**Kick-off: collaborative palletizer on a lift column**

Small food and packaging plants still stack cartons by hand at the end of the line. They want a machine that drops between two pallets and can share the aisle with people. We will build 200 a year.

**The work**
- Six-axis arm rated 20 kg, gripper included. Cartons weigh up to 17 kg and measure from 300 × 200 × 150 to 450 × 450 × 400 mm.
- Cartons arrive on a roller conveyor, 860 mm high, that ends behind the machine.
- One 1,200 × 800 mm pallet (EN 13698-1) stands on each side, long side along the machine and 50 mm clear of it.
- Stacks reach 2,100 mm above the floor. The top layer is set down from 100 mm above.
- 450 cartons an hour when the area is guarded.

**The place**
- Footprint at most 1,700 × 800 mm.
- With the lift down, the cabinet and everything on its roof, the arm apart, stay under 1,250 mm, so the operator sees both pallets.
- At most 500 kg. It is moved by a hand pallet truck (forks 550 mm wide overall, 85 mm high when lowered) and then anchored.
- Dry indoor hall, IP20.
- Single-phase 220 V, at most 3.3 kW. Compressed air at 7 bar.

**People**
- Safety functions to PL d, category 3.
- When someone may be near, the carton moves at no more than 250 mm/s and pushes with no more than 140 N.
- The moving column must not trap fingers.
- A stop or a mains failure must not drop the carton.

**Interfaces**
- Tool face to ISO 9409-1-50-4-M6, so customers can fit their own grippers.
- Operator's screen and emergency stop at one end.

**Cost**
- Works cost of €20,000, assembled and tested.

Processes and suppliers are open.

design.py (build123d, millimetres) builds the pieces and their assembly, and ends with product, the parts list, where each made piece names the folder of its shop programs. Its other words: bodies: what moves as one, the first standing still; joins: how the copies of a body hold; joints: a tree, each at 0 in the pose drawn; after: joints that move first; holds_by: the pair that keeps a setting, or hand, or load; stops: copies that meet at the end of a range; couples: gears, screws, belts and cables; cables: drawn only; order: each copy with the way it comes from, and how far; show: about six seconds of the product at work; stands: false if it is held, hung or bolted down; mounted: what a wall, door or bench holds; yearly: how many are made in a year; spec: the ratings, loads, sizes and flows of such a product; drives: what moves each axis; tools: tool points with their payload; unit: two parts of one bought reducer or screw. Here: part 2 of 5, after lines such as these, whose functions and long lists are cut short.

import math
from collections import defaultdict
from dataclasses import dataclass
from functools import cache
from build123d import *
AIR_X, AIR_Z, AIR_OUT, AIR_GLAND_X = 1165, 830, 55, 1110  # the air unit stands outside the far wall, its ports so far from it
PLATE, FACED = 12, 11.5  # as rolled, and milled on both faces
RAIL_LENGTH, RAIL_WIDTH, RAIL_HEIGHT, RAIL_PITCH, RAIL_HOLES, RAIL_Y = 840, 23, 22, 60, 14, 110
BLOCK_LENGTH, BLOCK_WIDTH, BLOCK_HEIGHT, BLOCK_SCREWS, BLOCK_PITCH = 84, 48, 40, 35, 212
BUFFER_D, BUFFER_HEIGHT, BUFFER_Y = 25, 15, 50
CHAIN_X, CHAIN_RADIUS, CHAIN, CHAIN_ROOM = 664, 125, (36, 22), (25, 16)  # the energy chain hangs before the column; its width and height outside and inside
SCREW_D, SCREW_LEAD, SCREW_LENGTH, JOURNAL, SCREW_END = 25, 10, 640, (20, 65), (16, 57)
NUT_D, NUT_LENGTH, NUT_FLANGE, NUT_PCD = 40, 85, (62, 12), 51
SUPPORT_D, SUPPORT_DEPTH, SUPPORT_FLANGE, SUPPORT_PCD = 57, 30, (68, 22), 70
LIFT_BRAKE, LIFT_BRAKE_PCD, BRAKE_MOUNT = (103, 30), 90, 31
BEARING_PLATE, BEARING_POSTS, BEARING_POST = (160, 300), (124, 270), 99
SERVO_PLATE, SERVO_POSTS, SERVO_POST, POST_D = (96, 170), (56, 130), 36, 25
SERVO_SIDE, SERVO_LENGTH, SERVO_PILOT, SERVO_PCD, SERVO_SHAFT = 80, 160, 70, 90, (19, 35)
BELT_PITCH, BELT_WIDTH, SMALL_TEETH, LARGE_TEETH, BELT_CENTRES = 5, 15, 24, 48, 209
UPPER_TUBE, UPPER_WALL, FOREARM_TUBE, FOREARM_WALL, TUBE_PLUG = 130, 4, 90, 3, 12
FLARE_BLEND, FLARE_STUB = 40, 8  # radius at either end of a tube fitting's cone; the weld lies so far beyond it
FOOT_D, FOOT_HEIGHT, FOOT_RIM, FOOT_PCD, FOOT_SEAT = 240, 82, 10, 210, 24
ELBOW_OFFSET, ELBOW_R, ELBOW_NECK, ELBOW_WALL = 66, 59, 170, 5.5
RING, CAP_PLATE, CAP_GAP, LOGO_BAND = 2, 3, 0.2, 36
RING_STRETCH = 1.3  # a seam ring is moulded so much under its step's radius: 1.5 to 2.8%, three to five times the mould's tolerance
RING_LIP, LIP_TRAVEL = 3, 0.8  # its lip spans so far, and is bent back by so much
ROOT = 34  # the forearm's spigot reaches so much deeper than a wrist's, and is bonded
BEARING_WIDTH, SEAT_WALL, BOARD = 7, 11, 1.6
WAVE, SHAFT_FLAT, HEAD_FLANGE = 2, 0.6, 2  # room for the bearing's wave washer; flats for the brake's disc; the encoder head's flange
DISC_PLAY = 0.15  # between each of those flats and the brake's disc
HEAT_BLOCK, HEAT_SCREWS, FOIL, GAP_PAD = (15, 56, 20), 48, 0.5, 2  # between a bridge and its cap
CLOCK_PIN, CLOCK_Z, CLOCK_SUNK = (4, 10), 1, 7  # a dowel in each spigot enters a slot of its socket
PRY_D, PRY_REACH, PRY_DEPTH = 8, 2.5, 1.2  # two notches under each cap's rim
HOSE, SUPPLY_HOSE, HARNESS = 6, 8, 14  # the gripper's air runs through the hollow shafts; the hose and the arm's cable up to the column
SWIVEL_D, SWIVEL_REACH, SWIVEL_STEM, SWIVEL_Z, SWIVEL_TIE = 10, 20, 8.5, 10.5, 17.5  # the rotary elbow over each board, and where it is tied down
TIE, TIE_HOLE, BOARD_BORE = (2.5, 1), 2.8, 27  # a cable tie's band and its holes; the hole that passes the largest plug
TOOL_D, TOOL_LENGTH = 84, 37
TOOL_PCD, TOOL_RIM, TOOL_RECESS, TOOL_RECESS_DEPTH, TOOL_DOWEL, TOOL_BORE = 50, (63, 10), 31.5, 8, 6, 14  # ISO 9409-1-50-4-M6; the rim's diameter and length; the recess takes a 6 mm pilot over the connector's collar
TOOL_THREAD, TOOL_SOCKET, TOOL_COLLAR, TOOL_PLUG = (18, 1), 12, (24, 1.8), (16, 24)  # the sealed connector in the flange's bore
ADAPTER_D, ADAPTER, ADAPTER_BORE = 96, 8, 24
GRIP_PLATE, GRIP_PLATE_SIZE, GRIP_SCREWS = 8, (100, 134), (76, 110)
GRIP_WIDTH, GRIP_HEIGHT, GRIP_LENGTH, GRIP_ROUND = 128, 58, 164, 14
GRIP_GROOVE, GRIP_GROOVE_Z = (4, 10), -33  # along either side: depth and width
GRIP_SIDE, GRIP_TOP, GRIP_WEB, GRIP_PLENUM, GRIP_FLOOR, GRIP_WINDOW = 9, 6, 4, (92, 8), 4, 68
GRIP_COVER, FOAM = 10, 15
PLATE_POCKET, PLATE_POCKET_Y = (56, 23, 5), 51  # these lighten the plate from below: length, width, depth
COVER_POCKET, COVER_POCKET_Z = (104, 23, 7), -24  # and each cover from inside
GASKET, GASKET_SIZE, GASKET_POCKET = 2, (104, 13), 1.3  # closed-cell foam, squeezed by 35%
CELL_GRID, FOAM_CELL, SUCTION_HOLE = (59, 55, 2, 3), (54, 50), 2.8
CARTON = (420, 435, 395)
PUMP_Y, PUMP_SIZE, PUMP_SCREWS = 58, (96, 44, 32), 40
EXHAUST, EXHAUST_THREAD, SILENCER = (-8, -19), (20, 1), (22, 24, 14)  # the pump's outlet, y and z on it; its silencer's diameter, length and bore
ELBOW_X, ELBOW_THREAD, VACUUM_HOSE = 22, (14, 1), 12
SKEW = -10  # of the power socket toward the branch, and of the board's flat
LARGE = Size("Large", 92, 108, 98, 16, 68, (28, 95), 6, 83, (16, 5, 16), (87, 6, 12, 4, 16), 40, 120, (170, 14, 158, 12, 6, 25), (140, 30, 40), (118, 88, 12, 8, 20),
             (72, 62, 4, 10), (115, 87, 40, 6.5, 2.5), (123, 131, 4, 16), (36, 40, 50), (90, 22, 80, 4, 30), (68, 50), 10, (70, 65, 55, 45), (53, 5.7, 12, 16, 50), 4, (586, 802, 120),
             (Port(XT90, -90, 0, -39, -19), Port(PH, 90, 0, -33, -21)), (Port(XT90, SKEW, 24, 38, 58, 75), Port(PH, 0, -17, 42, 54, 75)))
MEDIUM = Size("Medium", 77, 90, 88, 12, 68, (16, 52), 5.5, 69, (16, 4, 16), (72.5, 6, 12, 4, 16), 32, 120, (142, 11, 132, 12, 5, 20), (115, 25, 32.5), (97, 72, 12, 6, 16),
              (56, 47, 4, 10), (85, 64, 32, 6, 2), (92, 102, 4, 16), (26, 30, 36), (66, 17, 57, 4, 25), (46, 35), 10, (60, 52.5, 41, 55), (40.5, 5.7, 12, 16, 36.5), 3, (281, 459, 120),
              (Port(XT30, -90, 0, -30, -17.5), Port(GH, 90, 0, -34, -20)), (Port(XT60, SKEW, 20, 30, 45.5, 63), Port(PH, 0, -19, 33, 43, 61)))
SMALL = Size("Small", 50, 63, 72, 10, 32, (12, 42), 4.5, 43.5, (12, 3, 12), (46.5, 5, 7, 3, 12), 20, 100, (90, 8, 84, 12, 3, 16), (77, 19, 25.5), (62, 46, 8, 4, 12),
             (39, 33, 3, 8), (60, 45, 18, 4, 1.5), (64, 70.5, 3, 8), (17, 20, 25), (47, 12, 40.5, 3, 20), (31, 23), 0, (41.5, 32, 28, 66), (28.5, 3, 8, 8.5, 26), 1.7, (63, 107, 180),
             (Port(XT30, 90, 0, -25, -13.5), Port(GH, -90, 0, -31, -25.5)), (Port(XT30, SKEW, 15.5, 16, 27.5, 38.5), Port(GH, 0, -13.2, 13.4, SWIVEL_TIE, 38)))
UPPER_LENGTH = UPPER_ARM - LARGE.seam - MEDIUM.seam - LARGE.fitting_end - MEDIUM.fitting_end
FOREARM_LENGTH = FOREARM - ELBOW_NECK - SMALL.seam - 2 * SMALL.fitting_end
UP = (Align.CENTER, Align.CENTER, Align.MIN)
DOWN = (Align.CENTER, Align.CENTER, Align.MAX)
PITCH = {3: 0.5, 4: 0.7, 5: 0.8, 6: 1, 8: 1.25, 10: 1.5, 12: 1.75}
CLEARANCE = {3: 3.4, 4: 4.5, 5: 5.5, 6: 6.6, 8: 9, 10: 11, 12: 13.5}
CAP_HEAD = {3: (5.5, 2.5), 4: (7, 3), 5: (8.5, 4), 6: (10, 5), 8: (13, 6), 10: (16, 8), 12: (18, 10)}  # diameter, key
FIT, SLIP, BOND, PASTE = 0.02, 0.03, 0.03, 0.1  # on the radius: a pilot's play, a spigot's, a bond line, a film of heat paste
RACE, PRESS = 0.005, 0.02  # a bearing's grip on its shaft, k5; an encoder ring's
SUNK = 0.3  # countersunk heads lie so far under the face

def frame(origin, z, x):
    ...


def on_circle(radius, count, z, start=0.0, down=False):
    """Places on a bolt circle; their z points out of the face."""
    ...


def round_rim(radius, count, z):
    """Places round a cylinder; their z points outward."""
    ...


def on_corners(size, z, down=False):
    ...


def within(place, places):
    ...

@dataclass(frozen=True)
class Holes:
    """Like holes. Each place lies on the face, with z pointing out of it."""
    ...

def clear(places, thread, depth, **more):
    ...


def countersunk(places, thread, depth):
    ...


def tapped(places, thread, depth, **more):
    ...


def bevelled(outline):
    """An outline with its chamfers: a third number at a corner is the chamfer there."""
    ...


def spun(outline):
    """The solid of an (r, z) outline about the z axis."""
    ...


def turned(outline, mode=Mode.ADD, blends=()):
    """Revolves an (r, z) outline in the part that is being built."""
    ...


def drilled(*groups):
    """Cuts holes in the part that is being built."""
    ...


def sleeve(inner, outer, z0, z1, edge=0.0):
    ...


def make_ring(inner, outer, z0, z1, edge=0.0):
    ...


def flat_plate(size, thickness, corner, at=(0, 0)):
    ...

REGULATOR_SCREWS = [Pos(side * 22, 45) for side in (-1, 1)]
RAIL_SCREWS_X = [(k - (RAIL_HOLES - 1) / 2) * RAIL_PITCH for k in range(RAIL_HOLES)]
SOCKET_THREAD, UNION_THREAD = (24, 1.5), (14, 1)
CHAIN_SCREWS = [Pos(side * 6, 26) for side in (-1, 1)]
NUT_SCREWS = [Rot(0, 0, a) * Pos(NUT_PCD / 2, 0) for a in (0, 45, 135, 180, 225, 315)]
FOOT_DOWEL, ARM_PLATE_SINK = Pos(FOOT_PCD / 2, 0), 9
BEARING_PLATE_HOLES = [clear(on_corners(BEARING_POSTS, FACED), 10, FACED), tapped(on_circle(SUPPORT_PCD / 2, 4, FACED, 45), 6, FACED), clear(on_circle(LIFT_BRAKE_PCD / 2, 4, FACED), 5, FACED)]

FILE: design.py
def make_bearing_plate():
    with BuildPart() as plate:
        flat_plate(BEARING_PLATE, FACED, 6)
        drilled(Holes([Pos(0, 0, FACED)], SUPPORT_D + 0.5, FACED), *BEARING_PLATE_HOLES)
    return plate.part


def lift_brake_screws(z):
    return on_circle(LIFT_BRAKE_PCD / 2, 3, z, 15, down=True)


BRAKE_MOUNT_OUTLINE = sleeve(SUPPORT_D / 2 + SLIP, LIFT_BRAKE[0] / 2, 0, BRAKE_MOUNT, 0.5)
BRAKE_MOUNT_HOLES = [tapped(on_circle(LIFT_BRAKE_PCD / 2, 4, BRAKE_MOUNT) + lift_brake_screws(0), 5, 12, blind=True)]


def make_brake_mount():
    """Centred on the screw's support, it carries the brake past the lock nut."""
    with BuildPart() as mount:
        turned(BRAKE_MOUNT_OUTLINE)
        drilled(*BRAKE_MOUNT_HOLES)
    return mount.part


SERVO_PLATE_HOLES = [tapped(on_circle(SERVO_PCD / 2, 4, PLATE, 45), 5, PLATE)]


def make_servo_plate():
    with BuildPart() as plate:
        with BuildSketch():
            RectangleRounded(*SERVO_PLATE, 6)
            Circle(SERVO_PILOT / 2 + 0.25, mode=Mode.SUBTRACT)
            with GridLocations(*SERVO_POSTS, 2, 2):
                SlotCenterToCenter(10, PLATE, mode=Mode.SUBTRACT)  # to tension the belt
        extrude(amount=PLATE)
        drilled(*SERVO_PLATE_HOLES)
    return plate.part


def post_outline(height):
    r = CLEARANCE[10] / 2
    return [(r, 0), (POST_D / 2 - 0.5, 0, 0.5), (POST_D / 2 - 0.5, height, 0.5), (r, height)]


def make_post(height):
    with BuildPart() as post:
        turned(post_outline(height))
    return post.part


# ================================================================ arm: housings and links
SOCKET_SCREW_Z, SLOT_WIDTH, SLOT_END = -1, CLOCK_PIN[0] + 0.06, CLOCK_Z - CLOCK_PIN[0] / 2 - 0.5


def socket_holes(s, place=Location()):
    """The screws that draw a socket onto its spigot, enough to hold the joint's peak torque by friction; the seam ring hides them."""
    return countersunk(within(place, round_rim(s.radius - RING, s.radial[0], SOCKET_SCREW_Z)), s.radial[1], s.radius - RING - s.neck)


def spigot_holes(s):
    count, thread, length = s.radial
    return tapped(round_rim(s.spigot, count, SOCKET_SCREW_Z), thread, length + SUNK - (s.radius - RING - s.spigot) + 1.5 * PITCH[thread] + 0.5, blind=True)


def clock_hole(s):
    return Holes([frame((s.spigot, 0, CLOCK_Z), (1, 0, 0), (0, 1, 0))], CLOCK_PIN[0], CLOCK_SUNK + 1, blind=True, ream=True)


def cut_socket(s, place, root=0):
    """The bore for a spigot, the step for the seam ring and the slot for the dowel."""
    add(spun([(0, s.floor - root), (s.spigot, s.floor - root), (s.spigot, s.lip - 0.5), (s.spigot + 0.5, s.lip), (0, s.lip)]).moved(place), mode=Mode.SUBTRACT)
    add(spun(sleeve(s.radius - RING, s.radius + 3, -s.mouth, s.lip)).moved(place), mode=Mode.SUBTRACT)
    add(Solid.make_box(s.radius - s.neck, SLOT_WIDTH, s.band).moved(place * Pos(s.neck, -SLOT_WIDTH / 2, SLOT_END)), mode=Mode.SUBTRACT)


def housing_blank(s, stock=0):
    """The outside of a housing, with stock on the faces that are machined."""
    with BuildPart() as blank:
        turned(sleeve(0, s.radius, s.mouth - stock, s.top + stock))
        with Locations(s.branch * Pos(0, 0, s.lip + stock)):
            Cylinder(s.radius - 0.5, s.seam + s.lip + stock, align=DOWN)
    return blank.part


def lug_sketch(s, play=0):
    """The four lugs for the cap's screws, seen along the axis."""
    with BuildSketch() as lugs:
        with PolarLocations(s.cap_circle + 15, 4, 45):
            SlotCenterToCenter(30, 3 * s.cap[3] + 2 * play)
    return lugs.sketch


def housing_room(s, stock=0, past=1):
    """The room in a housing; with stock it is the core, which runs on past the three mouths."""
    inside, mouth, seat, rim = s.radius - s.wall, s.flange[0] / 2 + 0.25 - stock, s.case[0] / 2 - stock, s.cap[0] - 4
    with BuildPart() as branch:
        with Locations(s.branch * Pos(0, 0, -s.seam)):
            add(spun([(0, 0), (inside - 0.5, 0), (inside - 0.5, 0.6 * s.radius), (s.neck, s.radius - 4), (s.neck, s.seam + s.lip + past), (0, s.seam + s.lip + past)]))
        turned(sleeve(0, s.radius - 1, 0, s.shoulder_end + 2), Mode.SUBTRACT)
        turned(sleeve(0, s.radius - 1, s.lug_z - 2, s.top), Mode.SUBTRACT)
    rib = [(inside, s.rear, 1), (s.seat_fit - stock, s.rear), (s.seat_fit - stock, s.rear + s.rib), (inside, s.rear + s.rib, 1)] if s.rib else []  # the branch cuts half of it away
    with BuildPart() as room:
        turned([(0, s.mouth - past), (mouth, s.mouth - past), (mouth, s.shoulder - stock, *[2] * bool(stock)), (seat, s.shoulder - stock), (seat, s.shoulder_end), (inside, s.shoulder_end, 1),
                *rib, (inside, s.lug_z - 1), (rim, s.lug_z + 2), (rim, s.top + past), (0, s.top + past)])
        extrude(Pos(0, 0, s.lug_z) * lug_sketch(s), s.top + min(past, 2 * stock + 1) - s.lug_z, mode=Mode.SUBTRACT)
        add(branch.part)
    return room.part


def housing_holes(s):
    """In the shoulder, in the lugs, round the branch."""
    return [tapped(on_circle(s.flange[2] / 2, s.flange[3], s.shoulder, 180 / s.flange[3], down=True), s.flange[4], s.shoulder_end - s.shoulder),
            tapped(on_circle(s.cap_circle, 4, s.cap_floor, 45), s.cap[3], s.cap[2]), socket_holes(s, s.branch)]


@cache
def make_housing(s):
    mouth, seat = s.flange[0] / 2 + 0.25, s.case[0] / 2
    with BuildPart() as housing:
        add(housing_blank(s))
        add(housing_room(s), mode=Mode.SUBTRACT)
        turned([(0, s.cap_floor), (s.cap[0], s.cap_floor), (s.cap[0], s.top - 0.8), (s.cap[0] + 0.8, s.top), (0, s.top)], Mode.SUBTRACT)
        for r, z in ((mouth, s.mouth), (seat, s.shoulder)):
            turned([(r - 1, z), (r + 0.5, z), (r - 1, z + 1.5)], Mode.SUBTRACT)  # lead-ins for the reducer
        with Locations(*on_circle(s.radius + PRY_D / 2 - PRY_REACH, 2, s.top)):
            Cylinder(PRY_D / 2, PRY_DEPTH, align=DOWN, mode=Mode.SUBTRACT)
        cut_socket(s, s.branch)
        drilled(*housing_holes(s))
    return housing.part


O_RING, O_GROOVE = 1.5, (2, 1.15)  # cord; width and depth of its groove


def cap_outline(s):
    """It seats on the lugs, and its flange stays just clear of the housing's rim."""
    r, face, recess = s.cap[0] - 0.05, s.top + CAP_PLATE, s.cap_circle - 1.5 * s.cap[3]
    low = (s.top + s.cap_floor - O_GROOVE[0]) / 2
    groove = [(r, low), (r - O_GROOVE[1], low), (r - O_GROOVE[1], low + O_GROOVE[0]), (r, low + O_GROOVE[0])]
    return [(0, s.top), (recess - 1, s.top), (recess, s.cap_floor), (r, s.cap_floor, 0.5), *groove, (r, s.top + CAP_GAP), (s.radius, s.top + CAP_GAP), (s.radius, face, 1.5), (0, face)]


def cap_holes(s):
    return countersunk(on_circle(s.cap_circle, 4, s.top + CAP_PLATE, 45), s.cap[3], CAP_PLATE + s.cap[1])


BAND_DEPTH = 0.8


@cache
def make_cap(s):
    with BuildPart() as cap:
        turned(cap_outline(s))
        if s is not SMALL:
            with Locations((0, 0, s.top + CAP_PLATE)):
                Box(LOGO_BAND, 2 * s.radius, BAND_DEPTH, align=DOWN, mode=Mode.SUBTRACT)
        drilled(cap_holes(s))
    return cap.part


def seam_ring_outline(s):
    """Drawn as moulded. Stretched over a socket's step, it reaches across the running gap, and its slanting, greased lip presses on the next link."""
    inner, outer, root, tip = s.radius - RING - RING_STRETCH, s.radius + 0.3, s.mouth - RING_LIP, s.mouth + LIP_TRAVEL
    return [(inner, -s.mouth), (outer, -s.mouth), (outer, root + 1.1), (inner + 1.2, tip), (inner + 0.5, tip - 0.6), (outer - 0.9, root + 0.6), (outer - 0.9, root), (inner, root)]


@cache
def make_seam_ring(s):
    with BuildPart() as ring:
        turned(seam_ring_outline(s))
    return ring.part


def foot_outline():
    s, r = LARGE, FOOT_D / 2
    return [(r - 26, -FOOT_HEIGHT, 1), (r, -FOOT_HEIGHT, 0.5), (r, FOOT_RIM - FOOT_HEIGHT, 1), (r - 4, FOOT_RIM - FOOT_HEIGHT), (r - 4, FOOT_SEAT - FOOT_HEIGHT - 4), (s.radius, -s.mouth - 2), (s.radius, -s.mouth),
            (s.radius - RING, -s.mouth), (s.radius - RING, s.lip), (s.spigot, s.lip, 0.5), (s.spigot, s.floor), (s.neck, s.floor), (s.neck, -s.band), (r - 26, FOOT_SEAT - FOOT_HEIGHT + 4)]


FOOT_HOLES = [clear(on_circle(FOOT_PCD / 2, 4, -LARGE.mouth, 45), 12, FOOT_HEIGHT - LARGE.mouth, bore=(20, FOOT_HEIGHT - FOOT_SEAT - LARGE.mouth)),
              Holes([Pos(0, 0, -FOOT_HEIGHT) * p * Rot(180, 0, 0) for p in (FOOT_DOWEL, Rot(0, 0, 180) * FOOT_DOWEL)], 8.1, 10, blind=True), socket_holes(LARGE)]


def make_foot():
    with BuildPart() as foot:
        turned(foot_outline())
        cut_socket(LARGE, Location())
        drilled(*FOOT_HOLES)
    return foot.part


def fitting_outline(s, root=0):
    """The flared end of an arm tube: a spigot, a collar, a cone, and a plug that enters the tube. root: how much deeper its spigot goes."""
    tube, wall = (FOREARM_TUBE, FOREARM_WALL) if s is SMALL else (UPPER_TUBE, UPPER_WALL)
    (collar, cone), end = s.flare, s.fitting_end
    plug, rim = tube / 2 - wall - 0.15, s.spigot - spigot_holes(s).drill_depth - 3
    bore, mouth = min(plug - 4, rim), s.neck - 1 if root else rim
    inside = [(bore, cone - 6), (rim, collar + 8)] * (rim > bore) + [(rim, s.floor), (mouth, s.floor - 10)] * bool(root)
    return [(mouth, s.floor - root, 0.5), (s.spigot - SLIP, s.floor - root, 0.5), (s.spigot - SLIP, s.mouth), (s.radius, s.mouth, 0.5), (s.radius, collar), (tube / 2, cone), (tube / 2, end), (plug, end),
            (plug, end + TUBE_PLUG, 1), (bore, end + TUBE_PLUG, 0.5), *inside]


def fitting_blends(s):
    return [(corner, FLARE_BLEND) for corner in fitting_outline(s) if corner[1] in s.flare]


@cache
def make_tube_fitting(s, root=0):
    with BuildPart() as fitting:
        turned(fitting_outline(s, root), blends=fitting_blends(s))
        drilled(spigot_holes(s), clock_hole(s))
    return fitting.part


def make_upper_arm_tube():
    return make_ring(UPPER_TUBE / 2 - UPPER_WALL, UPPER_TUBE / 2, 0, UPPER_LENGTH)


def make_forearm_tube():
    return make_ring(FOREARM_TUBE / 2 - FOREARM_WALL, FOREARM_TUBE / 2, 0, FOREARM_LENGTH)


ELBOW_SOCKET = frame((ELBOW_NECK, 0, -ELBOW_OFFSET), z=(1, 0, 0), x=(0, 0, -1))


def elbow_form(wall, past):
    """A drop along the forearm that flows out into the socket for J3. With a wall, the room inside; it runs past the sockets' ends."""
    big, small, r = MEDIUM, SMALL, ELBOW_R - wall
    wide, narrow = (big.neck, small.neck) if wall else (big.radius, small.radius)
    with BuildPart() as form:
        with BuildSketch(Plane.XZ):
            with BuildLine():
                dome = CenterArc((0, -ELBOW_OFFSET), r, 90, 90)
                flank = Spline(dome @ 0, (ELBOW_NECK - 2 * small.band, narrow - ELBOW_OFFSET), tangents=((1, 0), (1, 0)))
                Polyline(flank @ 1, (ELBOW_NECK + small.lip + past, narrow - ELBOW_OFFSET), (ELBOW_NECK + small.lip + past, -ELBOW_OFFSET), dome @ 1)
            make_face()
        revolve(axis=Axis((0, 0, -ELBOW_OFFSET), (1, 0, 0)))
        with BuildSketch(Plane.XZ):
            with BuildLine():
                flare = Spline((r - 1, -ELBOW_OFFSET), (r + 4, -ELBOW_OFFSET / 2), (wide, -big.band - wall / 2), tangents=((0, 1), (1, 1)))
                Polyline(flare @ 1, (wide, big.lip + past), (0, big.lip + past), (0, -ELBOW_OFFSET), flare @ 0)
            make_face()
        revolve(axis=Axis.Z)
    return form.part


ELBOW_HOLES = [socket_holes(MEDIUM), socket_holes(SMALL, ELBOW_SOCKET)]


def make_elbow():
    with BuildPart() as elbow:
        add(elbow_form(0, 0))
        add(elbow_form(ELBOW_WALL, 1), mode=Mode.SUBTRACT)
        cut_socket(MEDIUM, Location())
        cut_socket(SMALL, ELBOW_SOCKET, ROOT)
        drilled(*ELBOW_HOLES)
    return elbow.part


def output_screws(s, z):
    return on_circle(s.output[1] / 2, s.output[2], z, 180 / s.output[2], down=True)


def output_flange_outline(s):
    rim, face = s.spigot - spigot_holes(s).drill_depth - 3, s.lip - s.web
    return [(s.tube_bore, face, 0.5), (rim - 1, face), (rim, s.floor), (s.spigot - SLIP, s.floor, 0.5), (s.spigot - SLIP, s.lip + 2, 0.3), (s.output[0] / 2, s.lip + 2, 0.5), (s.output[0] / 2, s.lip), (s.tube_bore, s.lip)]


def output_flange_holes(s):
    return [clear(output_screws(s, s.lip - s.web), s.output[3], s.web), spigot_holes(s), clock_hole(s)]


@cache
def make_output_flange(s):
    with BuildPart() as flange:
        turned(output_flange_outline(s))
        drilled(*output_flange_holes(s))
    return flange.part


TOOL_FLOOR = TOOL_RECESS_DEPTH - TOOL_LENGTH


def tool_flange_outline():
    s = SMALL
    return [(TOOL_BORE / 2, TOOL_FLOOR), (TOOL_RECESS / 2, TOOL_FLOOR), (TOOL_RECESS / 2, -TOOL_LENGTH, 0.5), (TOOL_RIM[0] / 2, -TOOL_LENGTH, 1), (TOOL_RIM[0] / 2, TOOL_RIM[1] - TOOL_LENGTH), (TOOL_D / 2 - 2, TOOL_RIM[1] - TOOL_LENGTH, 1), (TOOL_D / 2 - 2, -16), (TOOL_D / 2, -14), (TOOL_D / 2, -5),
            (s.radius - 1, 0), (s.radius - 1, s.lip, 0.3), (s.spigot, s.lip), (s.spigot, s.lip + 2), (s.output[0] / 2, s.lip + 2, 0.5), (s.output[0] / 2, s.lip), (TOOL_BORE / 2, s.lip)]


TOOL_SEAT = 22  # length of the tool flange under its screws' heads
TOOL_HOLES = [clear(output_screws(SMALL, -TOOL_LENGTH), SMALL.output[3], TOOL_LENGTH + SMALL.lip, bore=(8, TOOL_LENGTH + SMALL.lip - TOOL_SEAT)),
              tapped(on_circle(TOOL_PCD / 2, 4, -TOOL_LENGTH, 45, down=True), 6, 12, blind=True), Holes(on_circle(TOOL_PCD / 2, 1, -TOOL_LENGTH, down=True), TOOL_DOWEL, 9, blind=True, ream=True)]
TOOL_PORT = tapped([Pos(0, 0, TOOL_FLOOR) * Rot(180, 0, 0)], TOOL_THREAD[0], TOOL_SOCKET + 2, pitch=TOOL_THREAD[1], blind=True)


def make_tool_flange():
    with BuildPart() as flange:
        turned(tool_flange_outline())
        drilled(*TOOL_HOLES, TOOL_PORT)
    return flange.part


PLUG_NOSE = (12, 8)


def make_tool_socket():
    """It shuts the arm off from the gripper, and passes air and bus."""
    r, (collar, height), (nose, depth) = TOOL_THREAD[0] / 2, TOOL_COLLAR, PLUG_NOSE
    with BuildPart() as socket:
        turned([(0, -TOOL_SOCKET), (r, -TOOL_SOCKET), (r, 0), (0, 0)])
        with BuildSketch():
            RegularPolygon(collar / 2, 6)
        extrude(amount=height)
        turned(sleeve(0, nose / 2, -depth, height), Mode.SUBTRACT)
    return socket.part


def make_tool_plug():
    (diameter, length), seat, (nose, depth) = TOOL_PLUG, TOOL_COLLAR[1], PLUG_NOSE
    with BuildPart() as plug:
        turned([(0, -depth), (nose / 2, -depth, 0.5), (nose / 2, seat), (diameter / 2, seat), (diameter / 2, seat + length, 1), (0, seat + length)])
    return plug.part


# ================================================================ arm: the drive in each housing
def gear_sizes(s):
    """The teeth's radius, where the crossed rollers end, and where the teeth begin and end."""
    return s.gear * 2.54 / 2, s.lip + 0.7 * s.case[1], s.rear - 0.55 * s.case[2], s.rear - 0.25 * s.case[2]


def seat_screws(s, z):
    return on_circle(s.seat[1] / 2, 4, z, 45)


def hub_screws(s, z):
    return on_circle(s.hub[1] / 2, 4, z)


def reducer_threads(s):
    """In the case, the output and the wave generator."""
    return [tapped(seat_screws(s, s.rear), s.seat[2], 2 * s.seat[2] + 1), tapped(output_screws(s, s.lip), s.output[3], 2 * s.output[3] + 1), tapped(hub_screws(s, s.hub_end), s.hub[2], 2 * s.hub[2] + 1)]


def reducer_screws(s):
    return on_circle(s.flange[2] / 2, s.flange[3], s.shoulder - s.flange[1], 180 / s.flange[3], down=True)


@cache
def make_circular_spline(s):
    """The reducer's case, with the circular spline and the outer race of the crossed roller bearing."""
    teeth, race, first, last = gear_sizes(s)
    r, front, pilot, bore = s.case[0] / 2 - FIT, s.shoulder - s.flange[1], s.stator[0] / 2 - FIT, s.hub[0] / 2 + 0.1
    with BuildPart() as case:
        turned([(s.output[0] / 2 + 0.05, s.lip + 3), (r, s.lip + 3, 0.8), (r, front), (s.flange[0] / 2, front), (s.flange[0] / 2, s.shoulder), (r, s.shoulder), (r, s.rear, 0.8), (pilot, s.rear), (pilot, s.rear + 2, 0.4),
                (bore, s.rear + 2), (bore, last + 1), (teeth + 0.2, last + 1), (teeth + 0.2, first), (teeth + 3, first), (teeth + 3, race + 0.1), (s.output[0] / 2 + 0.05, race + 0.1)])
        drilled(clear(reducer_screws(s), s.flange[4], s.flange[1]), reducer_threads(s)[0])
    return case.part


@cache
def make_flexspline(s):
    """The reducer's output: the bearing's inner race and the thin cup."""
    teeth, race, _, last = gear_sizes(s)
    with BuildPart() as output:
        turned([(s.collar, s.lip), (s.output[0] / 2 - FIT, s.lip, 0.4), (s.output[0] / 2 - FIT, race), (teeth, race), (teeth, last), (teeth - 1, last), (teeth - 1, race), (s.gear_bore, race), (s.gear_bore, s.lip + 3), (s.collar, s.lip + 3)])
        drilled(reducer_threads(s)[1])
    return output.part


@cache
def make_wave_generator(s):
    teeth, race, first, last = gear_sizes(s)
    bore = s.gear_bore
    with BuildPart() as cam:
        turned([(bore, race + 0.2), (bore + 3, race + 0.2), (bore + 3, first), (teeth - 1.1, first), (teeth - 1.1, last), (s.hub[0] / 2, last), (s.hub[0] / 2, s.hub_end), (bore, s.hub_end, 0.3)])
        drilled(reducer_threads(s)[2])
    return cam.part


RING_HUB, SHAFT_END = 3, 1.5  # the motor's encoder ring reaches so far into the brake, and the shaft so far out of it


def rotor_shaft_outline(s, stock=0):
    """stock: what is left for grinding on the seats of the bearing and the encoder ring."""
    bore, journal, seat = (d / 2 for d in s.shaft)
    flange, rotor_end, race, ring = s.hub_end + s.hub[2], s.stator_end + 1, journal + RACE + stock, s.ring_seat + PRESS + stock
    return [(bore, s.hub_end - 2.5), (s.gear_bore - FIT, s.hub_end - 2.5, 0.3), (s.gear_bore - FIT, s.hub_end), (s.hub[0] / 2, s.hub_end), (s.hub[0] / 2, flange, 0.3), (seat + 1, flange), (seat + 1, s.rotor_z), (seat - BOND, s.rotor_z),
            (seat - BOND, rotor_end, 0.5), (journal + 1.5, rotor_end), (journal + 1.5, s.bearing_z), (race, s.bearing_z), (race, s.seat_end - WAVE - 0.5), (journal - SLIP, s.seat_end - WAVE),
            (journal - SLIP, s.brake_end - RING_HUB), (ring, s.brake_end - RING_HUB), (ring, s.brake_end + SHAFT_END, 0.3), (bore, s.brake_end + SHAFT_END)]


def rotor_shaft_holes(s):
    return clear(on_circle(s.hub[1] / 2, 4, s.hub_end, down=True), s.hub[2], s.hub[2])


@cache
def make_rotor_shaft(s):
    with BuildPart() as shaft:
        turned(rotor_shaft_outline(s))
        with Locations(*on_circle(s.shaft[1] / 2 - SHAFT_FLAT, 2, s.seat_end - WAVE)):
            Box(2, s.shaft[1], s.brake[1] + WAVE, align=(Align.MIN, Align.CENTER, Align.MIN), mode=Mode.SUBTRACT)
        drilled(rotor_shaft_holes(s))
    return shaft.part


@cache
def make_rotor(s):
    """The shaft's screws go in and out through its four windows."""
    with BuildPart() as rotor:
        turned(sleeve(s.shaft[2] / 2, s.stator[1] / 2 - 0.5, s.rotor_z, s.stator_end + 1))
        drilled(Holes(hub_screws(s, s.stator_end + 1), CAP_HEAD[s.hub[2]][0] + 0.5, s.stator[2] + 2))
    return rotor.part


def make_stator(s):
    return make_ring(s.stator[1] / 2, s.stator[0] / 2 - BOND, s.rotor_z + 1, s.stator_end)


@cache
def make_windings(s):
    diameter, bore, _, tall, rim = s.stator
    with BuildPart() as windings:
        for z in (s.rotor_z + 1 - tall, s.stator_end):
            turned(sleeve(bore / 2 + 1, diameter / 2 - rim - 0.8, z, z + tall, 0.25 * tall))
    return windings.part


def motor_seat_outline(s):
    """The bearing's bore runs through, so that the reducer alone locates the shaft along its axis."""
    r, room, bearing, flange = s.stator[0] / 2, s.stator[0] / 2 - s.stator[4], s.shaft[1] / 2 + 6 + RACE, s.seat_fit - PASTE
    wall, step = s.seat_end - SEAT_WALL, s.rear + s.seat_flange
    return [(r, s.rear, 0.5), (flange, s.rear, 0.3), (flange, step, 0.5), (s.seat[0] / 2, step), (s.seat[0] / 2, s.seat_end, 0.5), (bearing, s.seat_end, 0.4), (bearing, wall), (room, wall), (room, s.stator_end), (r, s.stator_end)]


def pillar_places(s, z):
    *_, radius, angle = s.board
    return [Rot(0, 0, a) * Pos(radius, 0, z) for a in (angle, 180 - angle, 180 + angle, -angle)]


PLUG_EAR = 2


def plug_length(s):
    return 5 * s.plug[1] + 2


def plug_screws(s, z):
    radius, y = s.seat[0] / 2 - 4.5, plug_length(s) / 2 + 4
    return [Pos(-math.sqrt(radius ** 2 - y ** 2), side * y, z) for side in (-1, 1)]


def lead_places(s, z, columns=(-2, 0, 2)):
    """Under the motor's plug; the phases come up in its first, third and fifth column, the winding's thermistor in the second."""
    return [Pos(-s.plug[4], k * s.plug[1], z) for k in columns]


def motor_seat_holes(s):
    return [clear(on_circle(s.seat[1] / 2, 4, s.rear, 45, down=True), s.seat[2], s.seat_flange), tapped(on_circle(s.brake[2] / 2, 4, s.seat_end, 45), s.brake[3], SEAT_WALL),
            tapped(pillar_places(s, s.seat_end) + plug_screws(s, s.seat_end), 3, 7, blind=True), Holes(lead_places(s, s.seat_end), s.lead + 0.5, SEAT_WALL), Holes(lead_places(s, s.seat_end, [-1]), 2, SEAT_WALL)]


@cache
def make_motor_seat(s):
    with BuildPart() as seat:
        turned(motor_seat_outline(s))
        drilled(*motor_seat_holes(s))
    return seat.part


@cache
def make_motor_plug(s):
    """It floats on its two screws and meets the board's header as the board goes in; its nose in the header is left out."""
    x, _, width, header, _ = s.plug
    with BuildPart() as plug:
        with BuildSketch(Plane.XY.offset(s.seat_end)):
            for side, screw in zip((-1, 1), plug_screws(s, 0)):
                with BuildLine(mode=Mode.PRIVATE) as ear:
                    Line((-x, side * (plug_length(s) / 2 - 3)), screw.position)
                SlotArc(ear.line.edge(), 6)
        extrude(amount=PLUG_EAR)
        with Locations((-x, 0, s.seat_end)):
            Box(width, plug_length(s), s.board_z - header - s.seat_end, align=UP)
        drilled(clear(plug_screws(s, s.seat_end + PLUG_EAR), 3, PLUG_EAR))
    return plug.part

def bearing_outline(s, radius, play):
    """From a seat's radius to the parting between the rings; the balls are drawn as a ridge of the inner ring."""
    near, far, middle, half = s.shaft[1] / 2 + 1.9 + play, s.shaft[1] / 2 + 4.4 + play, s.bearing_z + BEARING_WIDTH / 2, 1.5 + play
    return [(radius, s.bearing_z), (near, s.bearing_z), (near, middle - half), (far, middle - half), (far, middle + half), (near, middle + half), (near, s.bearing_z + BEARING_WIDTH), (radius, s.bearing_z + BEARING_WIDTH)]


@cache
def make_bearing_inner(s):
    with BuildPart() as ring:
        turned(bearing_outline(s, s.shaft[1] / 2, 0))
    return ring.part


@cache
def make_bearing_outer(s):
    with BuildPart() as ring:
        turned(bearing_outline(s, s.shaft[1] / 2 + 6, 0.03))
    return ring.part


WAVE_WASHERS = {LARGE: (0.5, 4.5), MEDIUM: (0.4, 4), SMALL: (0.4, 3)}  # sheet and free height


@cache
def make_wave_washer(s):
    """Between the brake and the bearing's outer ring, drawn 0.2 into the ring."""
    sheet = WAVE_WASHERS[s][0]
    swing = (WAVE + 0.2 - sheet) / 2
    middle, turns = s.seat_end - sheet - swing, [math.radians(10 * k) for k in range(36)]
    rims = [Edge.make_spline([(r * math.cos(a), r * math.sin(a), middle + swing * math.cos(3 * a)) for a in turns], periodic=True) for r in (s.shaft[1] / 2 + 3.6, s.shaft[1] / 2 + 5.8)]
    with BuildPart() as washer:
        extrude(Face.make_surface_from_curves(*rims), sheet, dir=(0, 0, 1))
    return washer.part


def brake_screws(s, rise=0):
    return on_circle(s.brake[2] / 2, 4, s.brake_end + rise, 45)


@cache
def make_brake_magnet(s):
    """Magnet, springs, armature and pressure plate."""
    bore, disc = s.shaft[1] / 2 + 3.5, s.brake[2] / 2 - 2.5
    with BuildPart() as magnet:
        turned([(bore, s.seat_end), (s.brake[0] / 2, s.seat_end), (s.brake[0] / 2, s.brake_end, 0.5), (bore, s.brake_end), (bore, s.seat_end + 5.2), (disc, s.seat_end + 5.2), (disc, s.seat_end + 2), (bore, s.seat_end + 2)])
        drilled(clear(brake_screws(s), s.brake[3], s.brake[1]))
    return magnet.part


@cache
def make_brake_disc(s):
    """The shaft's two flats drive it, and it floats along them."""
    bore, disc, first, last = s.shaft[1] / 2, s.brake[2] / 2 - 3, s.seat_end - WAVE + 0.5, s.brake_end - RING_HUB - 0.5
    with BuildPart() as rotor:
        turned([(0, first), (bore + 1.8, first), (bore + 1.8, s.seat_end + 2.2), (disc, s.seat_end + 2.2), (disc, s.seat_end + 5), (bore + 3, s.seat_end + 5), (bore + 3, last), (0, last)])
        with BuildSketch(Plane.XY.offset(first)):
            Circle(bore)
            Rectangle(2 * (bore - SHAFT_FLAT + DISC_PLAY), 2 * bore + 1, mode=Mode.INTERSECT)
        extrude(amount=last - first, mode=Mode.SUBTRACT)
    return rotor.part


RING_FACE, HEAD_FACE, HEAD_BACK, READER_SOCKET = 4, 4.5, 6.5, 4.4  # above the brake: the rings' tracks, the head's sensing face and its back; the height of its socket on the board


@cache
def make_motor_encoder_ring(s):
    inner, outer, hub, z = s.rings[1] / 2 + 0.5, s.rings[0] / 2, s.shaft[1] / 2 + 3, s.brake_end
    with BuildPart() as ring:
        turned([(s.ring_seat, z - RING_HUB), (hub, z - RING_HUB), (hub, z + 0.5), (outer, z + 0.5), (outer, z + RING_FACE), (inner, z + RING_FACE), (inner, z + SHAFT_END), (s.ring_seat, z + SHAFT_END)])
    return ring.part


@cache
def make_output_encoder_ring(s):
    """Its hub runs in the encoder's head, which so steadies the cable tube, and its bell mouth covers the tube's edge."""
    seat, hub, z = s.tube - 0.2, s.tube + 1.5, s.brake_end
    with BuildPart() as ring:
        turned([(seat, z + 2), (s.rings[1] / 2, z + 2), (s.rings[1] / 2, z + RING_FACE), (hub, z + RING_FACE), (hub, z + HEAD_BACK), (s.tube_bore, z + HEAD_BACK, 1), (s.tube_bore, s.ring_end), (seat, s.ring_end)])
    return ring.part


def reader_spot(s):
    return 0, -s.brake[2] / 2


@cache
def make_encoder_head(s):
    """It reads both rings all round with a circuit for each, shields them, and plugs into the board from below."""
    bore, cup, z = s.tube + 1.5 + SLIP, s.rings[0] / 2 + 1.5, s.brake_end
    with BuildPart() as head:
        turned([(bore, z + HEAD_FACE), (cup - 1, z + HEAD_FACE), (cup - 1, z), (s.brake[0] / 2, z), (s.brake[0] / 2, z + HEAD_FLANGE), (cup, z + HEAD_FLANGE), (cup, z + HEAD_BACK, 0.5), (bore, z + HEAD_BACK)])
        with Locations((*reader_spot(s), z)):
            Box(7.5, 3.4, s.board_z - READER_SOCKET - z, align=UP)
        drilled(clear(brake_screws(s, HEAD_FLANGE), s.brake[3], HEAD_FLANGE))
    return head.part


def cable_tube_outline(s):
    """Its root is bonded into the reducer's output. It turns with that, shields the harness from the rotor and carries the output's encoder ring."""
    collar, root, root_end, end = s.collar - 0.1, s.gear_bore - BOND, gear_sizes(s)[1] - 0.5, s.tube - 0.2 + PRESS
    return [(s.tube_bore, s.lip, 0.3), (collar, s.lip), (collar, s.lip + 3, 0.3), (root, s.lip + 3), (root, root_end, 0.5), (s.tube, root_end),
            (s.tube, s.brake_end + 0.5), (end, s.brake_end + 1.5), (end, s.ring_end, 0.2), (s.tube_bore, s.ring_end)]


@cache
def make_cable_tube(s):
    with BuildPart() as tube:
        turned(cable_tube_outline(s))
    return tube.part


def pillar_threads(s):
    return tapped([Pos(0, 0, s.board_z - s.seat_end)], 3, 7)


@cache
def make_pillar(s):
    with BuildPart() as pillar:
        with BuildSketch():
            RegularPolygon(2.5, 6, major_radius=False, rotation=30)
        extrude(amount=s.board_z - s.seat_end)
        Cylinder(1.5, 5, align=DOWN)
        drilled(pillar_threads(s))
    return pillar.part


def make_plug(plug):
    """Its nose in the socket is left out."""
    with BuildPart() as body:
        Box(*plug.size, align=(Align.MIN, Align.CENTER, Align.MIN))
        chamfer(body.edges().filter_by(Axis.X).group_by(Axis.Y)[-1], plug.size[2] / 4)
    return body.part


def tie_span(pitch, core):
    """From the middle to either leg of a tie."""
    return (max(pitch + core, 5) + TIE[1]) / 2


def make_tie(pitch, core, axis):
    """Through two holes of the board, it draws the cores down on a saddle. Its head is left out."""
    (width, band), inside, top = TIE, 2 * tie_span(pitch, core) - TIE[1], axis + core / 2
    with BuildPart() as tie:
        with BuildSketch(Plane.YZ) as loop:
            with Locations((0, top / 2)):
                Rectangle(inside + 2 * band, top + 2 * band)
                Rectangle(inside, top, mode=Mode.SUBTRACT)
            inner, outer = loop.vertices().group_by(Axis.Y)[-2:]
            fillet(inner, 0.45 * core)
            fillet(outer, 0.45 * core + band)
            with Locations((0, BOARD)):
                Rectangle(inside, top - core - BOARD, align=(Align.CENTER, Align.MIN))
        extrude(amount=width / 2, both=True)
    return tie.part


def make_lead_tie(plug):
    return make_tie(plug.pitch, plug.core, plug.axis)


def tie_holes(s):
    """In pairs: behind each plug, and under the rotary elbow."""
    pairs = [[port.at(port.tie, side * tie_span(port.plug.pitch, port.plug.core), BOARD) for side in (-1, 1)] for port in s.shaft_ports + s.branch_ports]
    return pairs + [[Pos(SWIVEL_TIE, side * tie_span(0, SWIVEL_D), BOARD) for side in (-1, 1)]]


def make_rotary_elbow():
    """Both hoses push into it, and its stem turns with the one in the hollow shaft; stem and body are drawn as one."""
    r = SWIVEL_D / 2
    with BuildPart() as elbow:
        turned(sleeve(0, r, -SWIVEL_STEM, r, 0.5))
        with Locations(frame((0, 0, 0), (1, 0, 0), (0, 1, 0))):
            add(spun([(0, 0), (r - 1, 0), (r - 1, r + 1), (r, r + 2), (r, SWIVEL_REACH, 0.5), (0, SWIVEL_REACH)]))
            Cylinder(HOSE / 2 - 1, SWIVEL_REACH, align=UP, mode=Mode.SUBTRACT)
        turned(sleeve(0, HOSE / 2 - 0.5, -SWIVEL_STEM, HOSE / 2), Mode.SUBTRACT)
    return elbow.part


def block_screws(s, z):
    return [Pos(s.block_x, side * HEAT_SCREWS / 2, z) * Rot(180, 0, 0) for side in (-1, 1)] if s.rib else []


MOTOR_PEG = (-5.6, 13.9)  # from the middle of the large and medium motor header, which it keys


@cache
def make_drive_board(s):
    """Motor and encoder plug into its underside as it is set on its pillars. With the ties cut, and plugs and hoses pulled, it comes out through the cap's opening."""
    radius, flat, *_ = s.board
    with BuildPart() as board:
        with BuildSketch():
            Circle(radius)
            Circle(s.board_bore, mode=Mode.SUBTRACT)
            add(lug_sketch(s, 1), mode=Mode.SUBTRACT)
            with Locations(Rot(0, 0, SKEW) * Pos(flat, 0)):
                Rectangle(radius, 2 * radius, align=(Align.MIN, Align.CENTER), mode=Mode.SUBTRACT)  # the cables go down here
        extrude(amount=BOARD)
        drilled(Holes(pillar_places(s, BOARD) + block_screws(s, 0), 3.2, BOARD), *[Holes(pair, TIE_HOLE, BOARD) for pair in tie_holes(s)])
        if s.rib:
            drilled(Holes([Pos(MOTOR_PEG[0] - s.plug[0], MOTOR_PEG[1], BOARD)], 1.8, BOARD))
    return board.part


HEAT_BLOCK_HOLES = tapped([Pos(0, side * HEAT_SCREWS / 2) * Rot(180, 0, 0) for side in (-1, 1)], 3, 9, blind=True)


def make_heat_block():
    """It stands on the vias over the bridge's transistors, and takes their heat to the cap."""
    with BuildPart() as block:
        Box(*HEAT_BLOCK, align=UP)
        drilled(HEAT_BLOCK_HOLES)
    return block.part


def make_heat_foil():
    with BuildPart() as foil:
        Box(*HEAT_BLOCK[:2], FOIL, align=UP)
        drilled(Holes(HEAT_BLOCK_HOLES.places, 3.2, FOIL))
    return foil.part


def make_gap_pad():
    """Drawn unsqueezed: the cap presses it by 30%."""
    with BuildPart() as pad:
        Box(*HEAT_BLOCK[:2], GAP_PAD, align=UP)
    return pad.part


@cache
def make_cap_seal(s):
    with BuildPart() as seal:
        with Locations((0, 0, (s.top + s.cap_floor) / 2)):
            Torus(s.cap[0] - 0.05 - O_GROOVE[1] + O_RING / 2, O_RING / 2)
    return seal.part


# ================================================================ gripper
def adapter_outline():
    pilot = TOOL_RECESS / 2 - FIT
    return [(ADAPTER_BORE / 2, -ADAPTER - 4, 0.5), (pilot, -ADAPTER - 4, 0.5), (pilot, -ADAPTER), (ADAPTER_D / 2, -ADAPTER, 0.5), (ADAPTER_D / 2, 0, 1), (pilot, 0), (pilot, 4, 0.5), (ADAPTER_BORE / 2, 4, 0.5)]


def tool_pattern(depth, z, dowel=0):
    """dowel: the depth of its hole, if that is blind."""
    return [clear(on_circle(TOOL_PCD / 2, 4, z, 45), 6, depth), Holes(on_circle(TOOL_PCD / 2, 1, z), TOOL_DOWEL + 0.1, dowel or depth, blind=bool(dowel))]


def make_gripper_adapter():
    with BuildPart() as adapter:
        turned(adapter_outline())
        drilled(*tool_pattern(ADAPTER, 0))
    return adapter.part


GRIP_PLATE_CORNER = 6
GRIP_PLATE_HOLES = [*tool_pattern(GRIP_PLATE, GRIP_PLATE, 5), countersunk(on_corners(GRIP_SCREWS, GRIP_PLATE), 5, GRIP_PLATE)]


def make_gripper_plate():
    with BuildPart() as plate:
        flat_plate(GRIP_PLATE_SIZE, GRIP_PLATE, GRIP_PLATE_CORNER)
        drilled(Holes([Pos(0, 0, GRIP_PLATE)], TOOL_RECESS, GRIP_PLATE))
        chamfer(plate.faces().sort_by(Axis.Z)[-1].edges(), 0.5)
        with BuildSketch():
            with GridLocations(0, 2 * PLATE_POCKET_Y, 1, 2):
                SlotOverall(*PLATE_POCKET[:2])
        extrude(amount=PLATE_POCKET[2], mode=Mode.SUBTRACT)
        drilled(*GRIP_PLATE_HOLES)
    return plate.part


PLENUM_TOP = GRIP_FLOOR + GRIP_PLENUM[1] - GRIP_HEIGHT
PLENUM_Z = PLENUM_TOP - GRIP_PLENUM[1] / 2
WEB_TOP = PLENUM_TOP + GRIP_WEB
COVER_SCREWS = [(side * (GRIP_WIDTH - GRIP_SIDE) / 2, z) for side in (-1, 1) for z in (-17, -50)]


def gripper_section():
    """The extrusion with its rounded shoulders and side grooves, the room for pump and valve, and the vacuum plenum."""
    room = GRIP_WIDTH / 2 - GRIP_SIDE
    with BuildSketch() as section:
        Rectangle(GRIP_WIDTH, GRIP_HEIGHT, align=(Align.CENTER, Align.MAX))
        fillet(section.vertices().group_by(Axis.Y)[-1], GRIP_ROUND)
        with Locations(*[(side * (GRIP_WIDTH - GRIP_GROOVE[0]) / 2, GRIP_GROOVE_Z) for side in (-1, 1)]):
            Rectangle(*GRIP_GROOVE, mode=Mode.SUBTRACT)
        Polygon(*bevelled([(-room, WEB_TOP), (room, WEB_TOP), (room, -GRIP_TOP, 6), (-room, -GRIP_TOP, 6)]), align=None, mode=Mode.SUBTRACT)
        with Locations((0, PLENUM_Z)):
            Rectangle(*GRIP_PLENUM, mode=Mode.SUBTRACT)
    return section.sketch


PUMP_SCREW_PLACES = on_corners((PUMP_SCREWS, 2 * PUMP_Y), 0)
GRIP_BODY_HOLES = [tapped(on_corners(GRIP_SCREWS, 0), 5, GRIP_TOP), countersunk(PUMP_SCREW_PLACES, 4, GRIP_TOP), tapped([Pos(side * ELBOW_X, 0, WEB_TOP) for side in (-1, 1)], ELBOW_THREAD[0], GRIP_WEB, pitch=ELBOW_THREAD[1]),
                   Holes([p * Pos(0, 0, -GRIP_HEIGHT) * Rot(180, 0, 0) for p in GridLocations(*CELL_GRID).local_locations], SUCTION_HOLE, GRIP_FLOOR),
                   tapped([frame((x, end * GRIP_LENGTH / 2, z), (0, end, 0), (1, 0, 0)) for end in (-1, 1) for x, z in COVER_SCREWS], 4, 12, blind=True)]
EXHAUST_HOLE = Holes([frame((GRIP_WIDTH / 2, PUMP_Y + EXHAUST[0], EXHAUST[1] - GRIP_TOP), (1, 0, 0), (0, 1, 0))], SILENCER[0] + 1, GRIP_SIDE)


def make_gripper_body():
    with BuildPart() as body:
        extrude(Plane.XZ * gripper_section(), GRIP_LENGTH / 2, both=True)
        drilled(Holes([Location()], GRIP_WINDOW, GRIP_TOP), EXHAUST_HOLE, *GRIP_BODY_HOLES)
    return body.part


COVER_CORNER = 14


def gasket_sketch():
    with BuildSketch() as gasket:
        with Locations((0, PLENUM_Z)):
            SlotOverall(*GASKET_SIZE)
    return gasket.sketch


COVER_HOLES = [countersunk([Pos(x, z, GRIP_COVER) for x, z in COVER_SCREWS], 4, GRIP_COVER)]


def make_gripper_cover():
    with BuildPart() as cover:
        with BuildSketch() as outline:
            Rectangle(GRIP_WIDTH + 2, GRIP_HEIGHT, align=(Align.CENTER, Align.MAX))
            fillet(outline.vertices().group_by(Axis.Y)[-1], COVER_CORNER)
            fillet(outline.vertices().group_by(Axis.Y)[0], 2)
        extrude(amount=GRIP_COVER)
        extrude(gasket_sketch(), GASKET_POCKET, mode=Mode.SUBTRACT)
        with BuildSketch():
            with Locations((0, COVER_POCKET_Z)):
                SlotOverall(*COVER_POCKET[:2])
        extrude(amount=COVER_POCKET[2], mode=Mode.SUBTRACT)
        drilled(*COVER_HOLES)
    return cover.part


def make_gripper_gasket():
    with BuildPart() as gasket:
        extrude(gasket_sketch(), GASKET)
    return gasket.part


def make_foam_pad():
    with BuildPart() as pad:
        with BuildSketch():
            RectangleRounded(GRIP_WIDTH, GRIP_LENGTH + 2 * GRIP_COVER, 3)
            with GridLocations(*CELL_GRID):
                RectangleRounded(*FOAM_CELL, 3, mode=Mode.SUBTRACT)
        extrude(amount=FOAM)
    return pad.part


PUMP_THREADS = tapped([Pos(side * PUMP_SCREWS / 2, 0) for side in (-1, 1)], 4, 9)
HOSE_Z, ELBOW_REACH, NIPPLE = WEB_TOP + 12, 20, 4
PUMP_OUTLET = tapped([frame((PUMP_SIZE[0] / 2, *EXHAUST), (1, 0, 0), (0, 1, 0))], EXHAUST_THREAD[0], 9, pitch=EXHAUST_THREAD[1])


def make_vacuum_unit(ejector):
    """The ejector with its two cartridges, or the valves with the vacuum switch; each hangs under the extrusion's top."""
    width, depth, height = PUMP_SIZE
    with BuildPart() as unit:
        Box(PUMP_SCREWS + 16, depth, height, align=DOWN)
        with Locations((0, 0, -height)):
            Box(width, depth, height - 2, align=UP)  # clear of the tips of the plate's screws
        if ejector:
            with Locations(*[frame((-width / 2, side * depth / 4, -height / 2), (-1, 0, 0), (0, 1, 0)) for side in (-1, 1)]):
                Cylinder(9, 4, align=UP)
            drilled(PUMP_OUTLET)
        with Locations(frame((ELBOW_X, -depth / 2, HOSE_Z + GRIP_TOP), (0, -1, 0), (1, 0, 0))):
            Cylinder(VACUUM_HOSE / 2 + 2, NIPPLE, align=UP)
        drilled(PUMP_THREADS)
    return unit.part


def make_silencer():
    """Screwed into the pump through the extrusion's wall, it takes all the exhaust outside. Its lined bore is open, so dust passes."""
    (diameter, length, bore), r, stem, head = SILENCER, EXHAUST_THREAD[0] / 2, PUMP_OUTLET.depth - 2, 6
    with BuildPart() as silencer:
        turned([(0, -stem), (r, -stem), (r, 0), (diameter / 2, 0), (diameter / 2, length - head), (0, length - head)])
        with BuildSketch(Plane.XY.offset(length)):
            RegularPolygon(19 / 2, 6, major_radius=False)
        extrude(amount=-head)
        Hole(bore / 2)
    return silencer.part


def make_hose_elbow():
    rise, r, bore = HOSE_Z - WEB_TOP, ELBOW_THREAD[0] / 2, VACUUM_HOSE / 2 - 1.5
    with BuildPart() as elbow:
        turned([(0, -GRIP_WEB), (r, -GRIP_WEB), (r, 0), (9, 0), (9, rise + 9.5, 1), (0, rise + 9.5)])
        with Locations(frame((0, 0, rise), (0, 1, 0), (1, 0, 0))):
            Cylinder(8, ELBOW_REACH, align=UP)
            Cylinder(bore, ELBOW_REACH, align=UP, mode=Mode.SUBTRACT)
        turned(sleeve(0, bore + 0.5, -GRIP_WEB, rise + bore + 1), Mode.SUBTRACT)
    return elbow.part


def make_carton():
    with BuildPart() as carton:
        Box(*CARTON, align=DOWN)
        with Locations((0, 0, -4)):
            Box(CARTON[0] - 8, CARTON[1] - 8, CARTON[2] - 8, align=DOWN, mode=Mode.SUBTRACT)
        Box(3, CARTON[1], 2, align=DOWN, mode=Mode.SUBTRACT)  # where the flaps meet
    return carton.part


# ================================================================ bought units of the lift
def rail_sketch(play):
    w, waist, top = RAIL_WIDTH / 2 + play, 8.3 + play, RAIL_HEIGHT + play
    half = [(w, 0), (w, 7), (waist, 10), (waist, 14), (w, 17), (w, top)]
    with BuildSketch(Plane.YZ) as section:
        Polygon(*half, *[(-y, z) for y, z in half[::-1]], align=None)
    return section.sketch


RAIL_SINK = 9


def make_guide_rail():
    with BuildPart() as rail:
        extrude(rail_sketch(0), RAIL_LENGTH / 2, both=True)
        drilled(Holes([Pos(x, 0, RAIL_HEIGHT) for x in RAIL_SCREWS_X], 7, RAIL_HEIGHT, bore=(11, RAIL_SINK)))
    return rail.part


BLOCK_THREADS = tapped(on_corners((BLOCK_SCREWS, BLOCK_SCREWS), BLOCK_HEIGHT), 6, 10)


def make_guide_block():
    with BuildPart() as block:
        with Locations((0, 0, 5.5)):
            Box(58, BLOCK_WIDTH, BLOCK_HEIGHT - 5.5, align=UP)
            Box(BLOCK_LENGTH, BLOCK_WIDTH - 2, BLOCK_HEIGHT - 7, align=UP)
        extrude(rail_sketch(0.05), BLOCK_LENGTH, both=True, mode=Mode.SUBTRACT)
        drilled(BLOCK_THREADS)
    return block.part


KEY = 5


def keyed_end(diameter, z, length, key=18):
    with Locations((0, 0, z)):
        Cylinder(diameter / 2 - 0.01, length, align=UP)
    with Locations((diameter / 2, 0, z + 2)):
        Box(4, KEY, key, align=UP)


def make_ball_screw():
    with BuildPart() as screw:
        turned([(0, -JOURNAL[1]), (JOURNAL[0] / 2, -JOURNAL[1]), (JOURNAL[0] / 2, 0), (SCREW_D / 2, 0), (SCREW_D / 2, SCREW_LENGTH, 1.5), (0, SCREW_LENGTH)])
        keyed_end(SCREW_END[0], -JOURNAL[1] - SCREW_END[1], SCREW_END[1], key=50)
    return screw.part


def make_ball_nut():
    with BuildPart() as nut:
        turned([(SCREW_D / 2, -NUT_FLANGE[1]), (NUT_FLANGE[0] / 2, -NUT_FLANGE[1]), (NUT_FLANGE[0] / 2, 0), (NUT_D / 2, 0), (NUT_D / 2, NUT_LENGTH - NUT_FLANGE[1], 1), (SCREW_D / 2, NUT_LENGTH - NUT_FLANGE[1])])
        drilled(clear(NUT_SCREWS, 6, NUT_FLANGE[1]))
    return nut.part


SUPPORT_SCREWS = on_circle(SUPPORT_PCD / 2, 4, SUPPORT_FLANGE[1], 45)
SUPPORT_SINK = 7


def make_support_housing():
    with BuildPart() as housing:
        flat_plate((SUPPORT_FLANGE[0], SUPPORT_FLANGE[0]), SUPPORT_FLANGE[1], 5)
        Cylinder(SUPPORT_D / 2, SUPPORT_DEPTH, align=DOWN)
        turned([(0, -SUPPORT_DEPTH), (15.1, -SUPPORT_DEPTH), (15.1, -14.05), (19.05, -14.05), (19.05, 14.05), (15.1, 14.05), (15.1, SUPPORT_FLANGE[1]), (0, SUPPORT_FLANGE[1])], Mode.SUBTRACT)
        drilled(clear(SUPPORT_SCREWS, 6, SUPPORT_FLANGE[1], bore=(11, SUPPORT_SINK)))
    return housing.part


def make_support_rings():
    """The inner rings of the pair of angular contact bearings, with their spacers."""
    bore, low = JOURNAL[0] / 2, -SUPPORT_DEPTH - 1
    with BuildPart() as rings:
        turned([(bore, low), (15, low), (15, -14), (19, -14), (19, 14), (15, 14), (15, SUPPORT_FLANGE[1]), (bore, SUPPORT_FLANGE[1])])
    return rings.part


LOCK_NUT = 11


def make_lock_nut():
    with BuildPart() as nut:
        turned(sleeve(JOURNAL[0] / 2, 16, -LOCK_NUT, 0))
        with PolarLocations(16, 4):
            Box(4, 4, 2 * LOCK_NUT, mode=Mode.SUBTRACT)
    return nut.part


def make_lift_brake():
    """Flange, armature, magnet and pulse sensor; it hangs from z = 0."""
    (diameter, length), disc = LIFT_BRAKE, LIFT_BRAKE_PCD / 2 - 5
    with BuildPart() as brake:
        turned([(15.5, 0), (diameter / 2, 0), (diameter / 2, -length, 1), (15.5, -length), (15.5, -10.2), (disc, -10.2), (disc, -4), (15.5, -4)])
        drilled(clear(lift_brake_screws(-length), 5, length))
    return brake.part


def make_lift_brake_rotor():
    bore, disc = SCREW_END[0] / 2, LIFT_BRAKE_PCD / 2 - 6
    with BuildPart() as rotor:
        turned([(bore, -0.5), (15, -0.5), (15, -4.1), (disc, -4.1), (disc, -10.1), (15, -10.1), (15, -24), (bore, -24)])
        with Locations((bore, 0)):
            Box(4.4, KEY + 0.04, 2 * LIFT_BRAKE[1], mode=Mode.SUBTRACT)
    return rotor.part


SERVO_EAR, SERVO_PLUGS = 8, (0, -SERVO_SIDE / 2, SERVO_LENGTH - 30)


def make_servo_case():
    with BuildPart() as case:
        flat_plate((SERVO_SIDE, SERVO_SIDE), SERVO_EAR, 4)
        with BuildSketch() as body:
            Rectangle(SERVO_SIDE, SERVO_SIDE)
            chamfer(body.vertices(), 24)
        extrude(amount=SERVO_LENGTH)
        Cylinder(SERVO_PILOT / 2, 3, align=DOWN)
        with Locations(SERVO_PLUGS):
            Box(30, 30, 40)  # plugs for power, brake and encoder
        turned([(0, -3), (SERVO_SHAFT[0] / 2 + 0.05, -3), (SERVO_SHAFT[0] / 2 + 0.05, 19.9), (20.1, 19.9), (20.1, 100.1), (0, 100.1)], Mode.SUBTRACT)
        drilled(clear(on_circle(SERVO_PCD / 2, 4, SERVO_EAR, 45), 5, SERVO_EAR))
    return case.part


def make_servo_rotor():
    with BuildPart() as rotor:
        keyed_end(SERVO_SHAFT[0], -SERVO_SHAFT[1], SERVO_SHAFT[1] + 20)
        turned(sleeve(0, 20, 20, 100))
    return rotor.part


def pulley_radius(teeth):
    return teeth * BELT_PITCH / math.pi / 2 - 0.57


def pulley_thread(bore):
    return tapped([frame((-bore / 2 - 6, 0, 11.5), (-1, 0, 0), (0, 1, 0))], 4, 6.5)


def make_pulley(teeth, bore):
    r, half = pulley_radius(teeth), BELT_WIDTH / 2 + 0.5
    with BuildPart() as pulley:
        Cylinder(r, 2 * half)
        with PolarLocations(r - 0.5, teeth):
            Cylinder(1.6, 2 * half, mode=Mode.SUBTRACT)
        turned(sleeve(0, r + 3, -half - 1, -half))
        turned([(0, half), (r + 3, half), (r + 3, half + 1), (bore / 2 + 6, half + 1), (bore / 2 + 6, 14.5), (0, 14.5)])
        Hole(bore / 2)
        with Locations((bore / 2, 0)):
            Box(4.4, KEY + 0.04, 40, mode=Mode.SUBTRACT)
        drilled(pulley_thread(bore))
    return pulley.part


def make_belt():
    large, small = pulley_radius(LARGE_TEETH), pulley_radius(SMALL_TEETH)
    slant = math.asin((large - small) / BELT_CENTRES)
    with BuildPart() as belt:
        with BuildSketch():
            for back, mode in ((1.8, Mode.ADD), (0, Mode.SUBTRACT)):
                with BuildLine():
                    wide = CenterArc((0, 0), large + back, -90 - math.degrees(slant), 180 + 2 * math.degrees(slant))
                    tight = CenterArc((-BELT_CENTRES, 0), small + back, 90 + math.degrees(slant), 180 - 2 * math.degrees(slant))
                    Line(wide @ 1, tight @ 0)
                    Line(tight @ 1, wide @ 0)
                make_face(mode=mode)
        extrude(amount=BELT_WIDTH / 2, both=True)
    return belt.part


def make_buffer():
    with BuildPart() as buffer:
        turned([(0, -10), (3, -10), (3, 0), (BUFFER_D / 2, 0), (BUFFER_D / 2, BUFFER_HEIGHT, 1), (0, BUFFER_HEIGHT)])
    return buffer.part


SOCKET_MOUTH, UNION_MOUTH, BULKHEAD = (-45, 0, 25), (-22, 0, 13), 11  # both are angled; the length of their threads


def make_arm_socket():
    r = SOCKET_THREAD[0] / 2
    with BuildPart() as socket:
        turned([(0, -BULKHEAD), (r, -BULKHEAD), (r, 0), (19, 0), (19, 5), (17, 5), (17, 42, 3), (0, 42)])
        with Locations(frame(SOCKET_MOUTH, (1, 0, 0), (0, 1, 0))):
            Cylinder(14, -SOCKET_MOUTH[0], align=UP)
    return socket.part


def make_air_union():
    r = UNION_THREAD[0] / 2
    with BuildPart() as union:
        turned([(0, -BULKHEAD), (r, -BULKHEAD), (r, 0), (10, 0), (10, 5), (8, 5), (8, 22, 2), (0, 22)])
        with Locations(frame(UNION_MOUTH, (1, 0, 0), (0, 1, 0))):
            Cylinder(7, -UNION_MOUTH[0], align=UP)
    return union.part


REGULATOR, REGULATOR_PLATE = 40, 3
REGULATOR_HOLES = clear(within(Pos(0, 0, REGULATOR_PLATE), REGULATOR_SCREWS), 4, REGULATOR_PLATE)


def make_air_regulator():
    """Along x the air passes a lockable valve, which vents the machine as it shuts, and the regulator with its knob, gauge and filter bowl."""
    with BuildPart() as regulator:
        flat_plate((60, 75), REGULATOR_PLATE, 3, (0, 17.5))
        Box(REGULATOR, REGULATOR, AIR_OUT + REGULATOR / 2, align=UP)
        Cylinder(18, AIR_OUT + REGULATOR / 2 + 10, align=UP)  # gauge
        with Locations(frame((0, 0, AIR_OUT), (0, 1, 0), (1, 0, 0))):
            Cylinder(13, 65, align=UP)
            Cylinder(18, 100, align=DOWN)
            with Locations((-REGULATOR, 0)):
                Box(REGULATOR, REGULATOR, REGULATOR)
                Cylinder(8, 45, align=DOWN)  # the vent's silencer
        with Locations((-REGULATOR, 0, AIR_OUT + REGULATOR / 2)):
            Cylinder(16, 8, align=UP)
            Box(32, 8, 22, align=UP)  # the valve's handle
        drilled(REGULATOR_HOLES)
    return regulator.part


CHAIN_FLOOR = (CHAIN[1] - CHAIN_ROOM[1]) / 2
CHAIN_END_HOLES = countersunk(within(Pos(0, 0, CHAIN_FLOOR), CHAIN_SCREWS), 4, CHAIN_FLOOR)
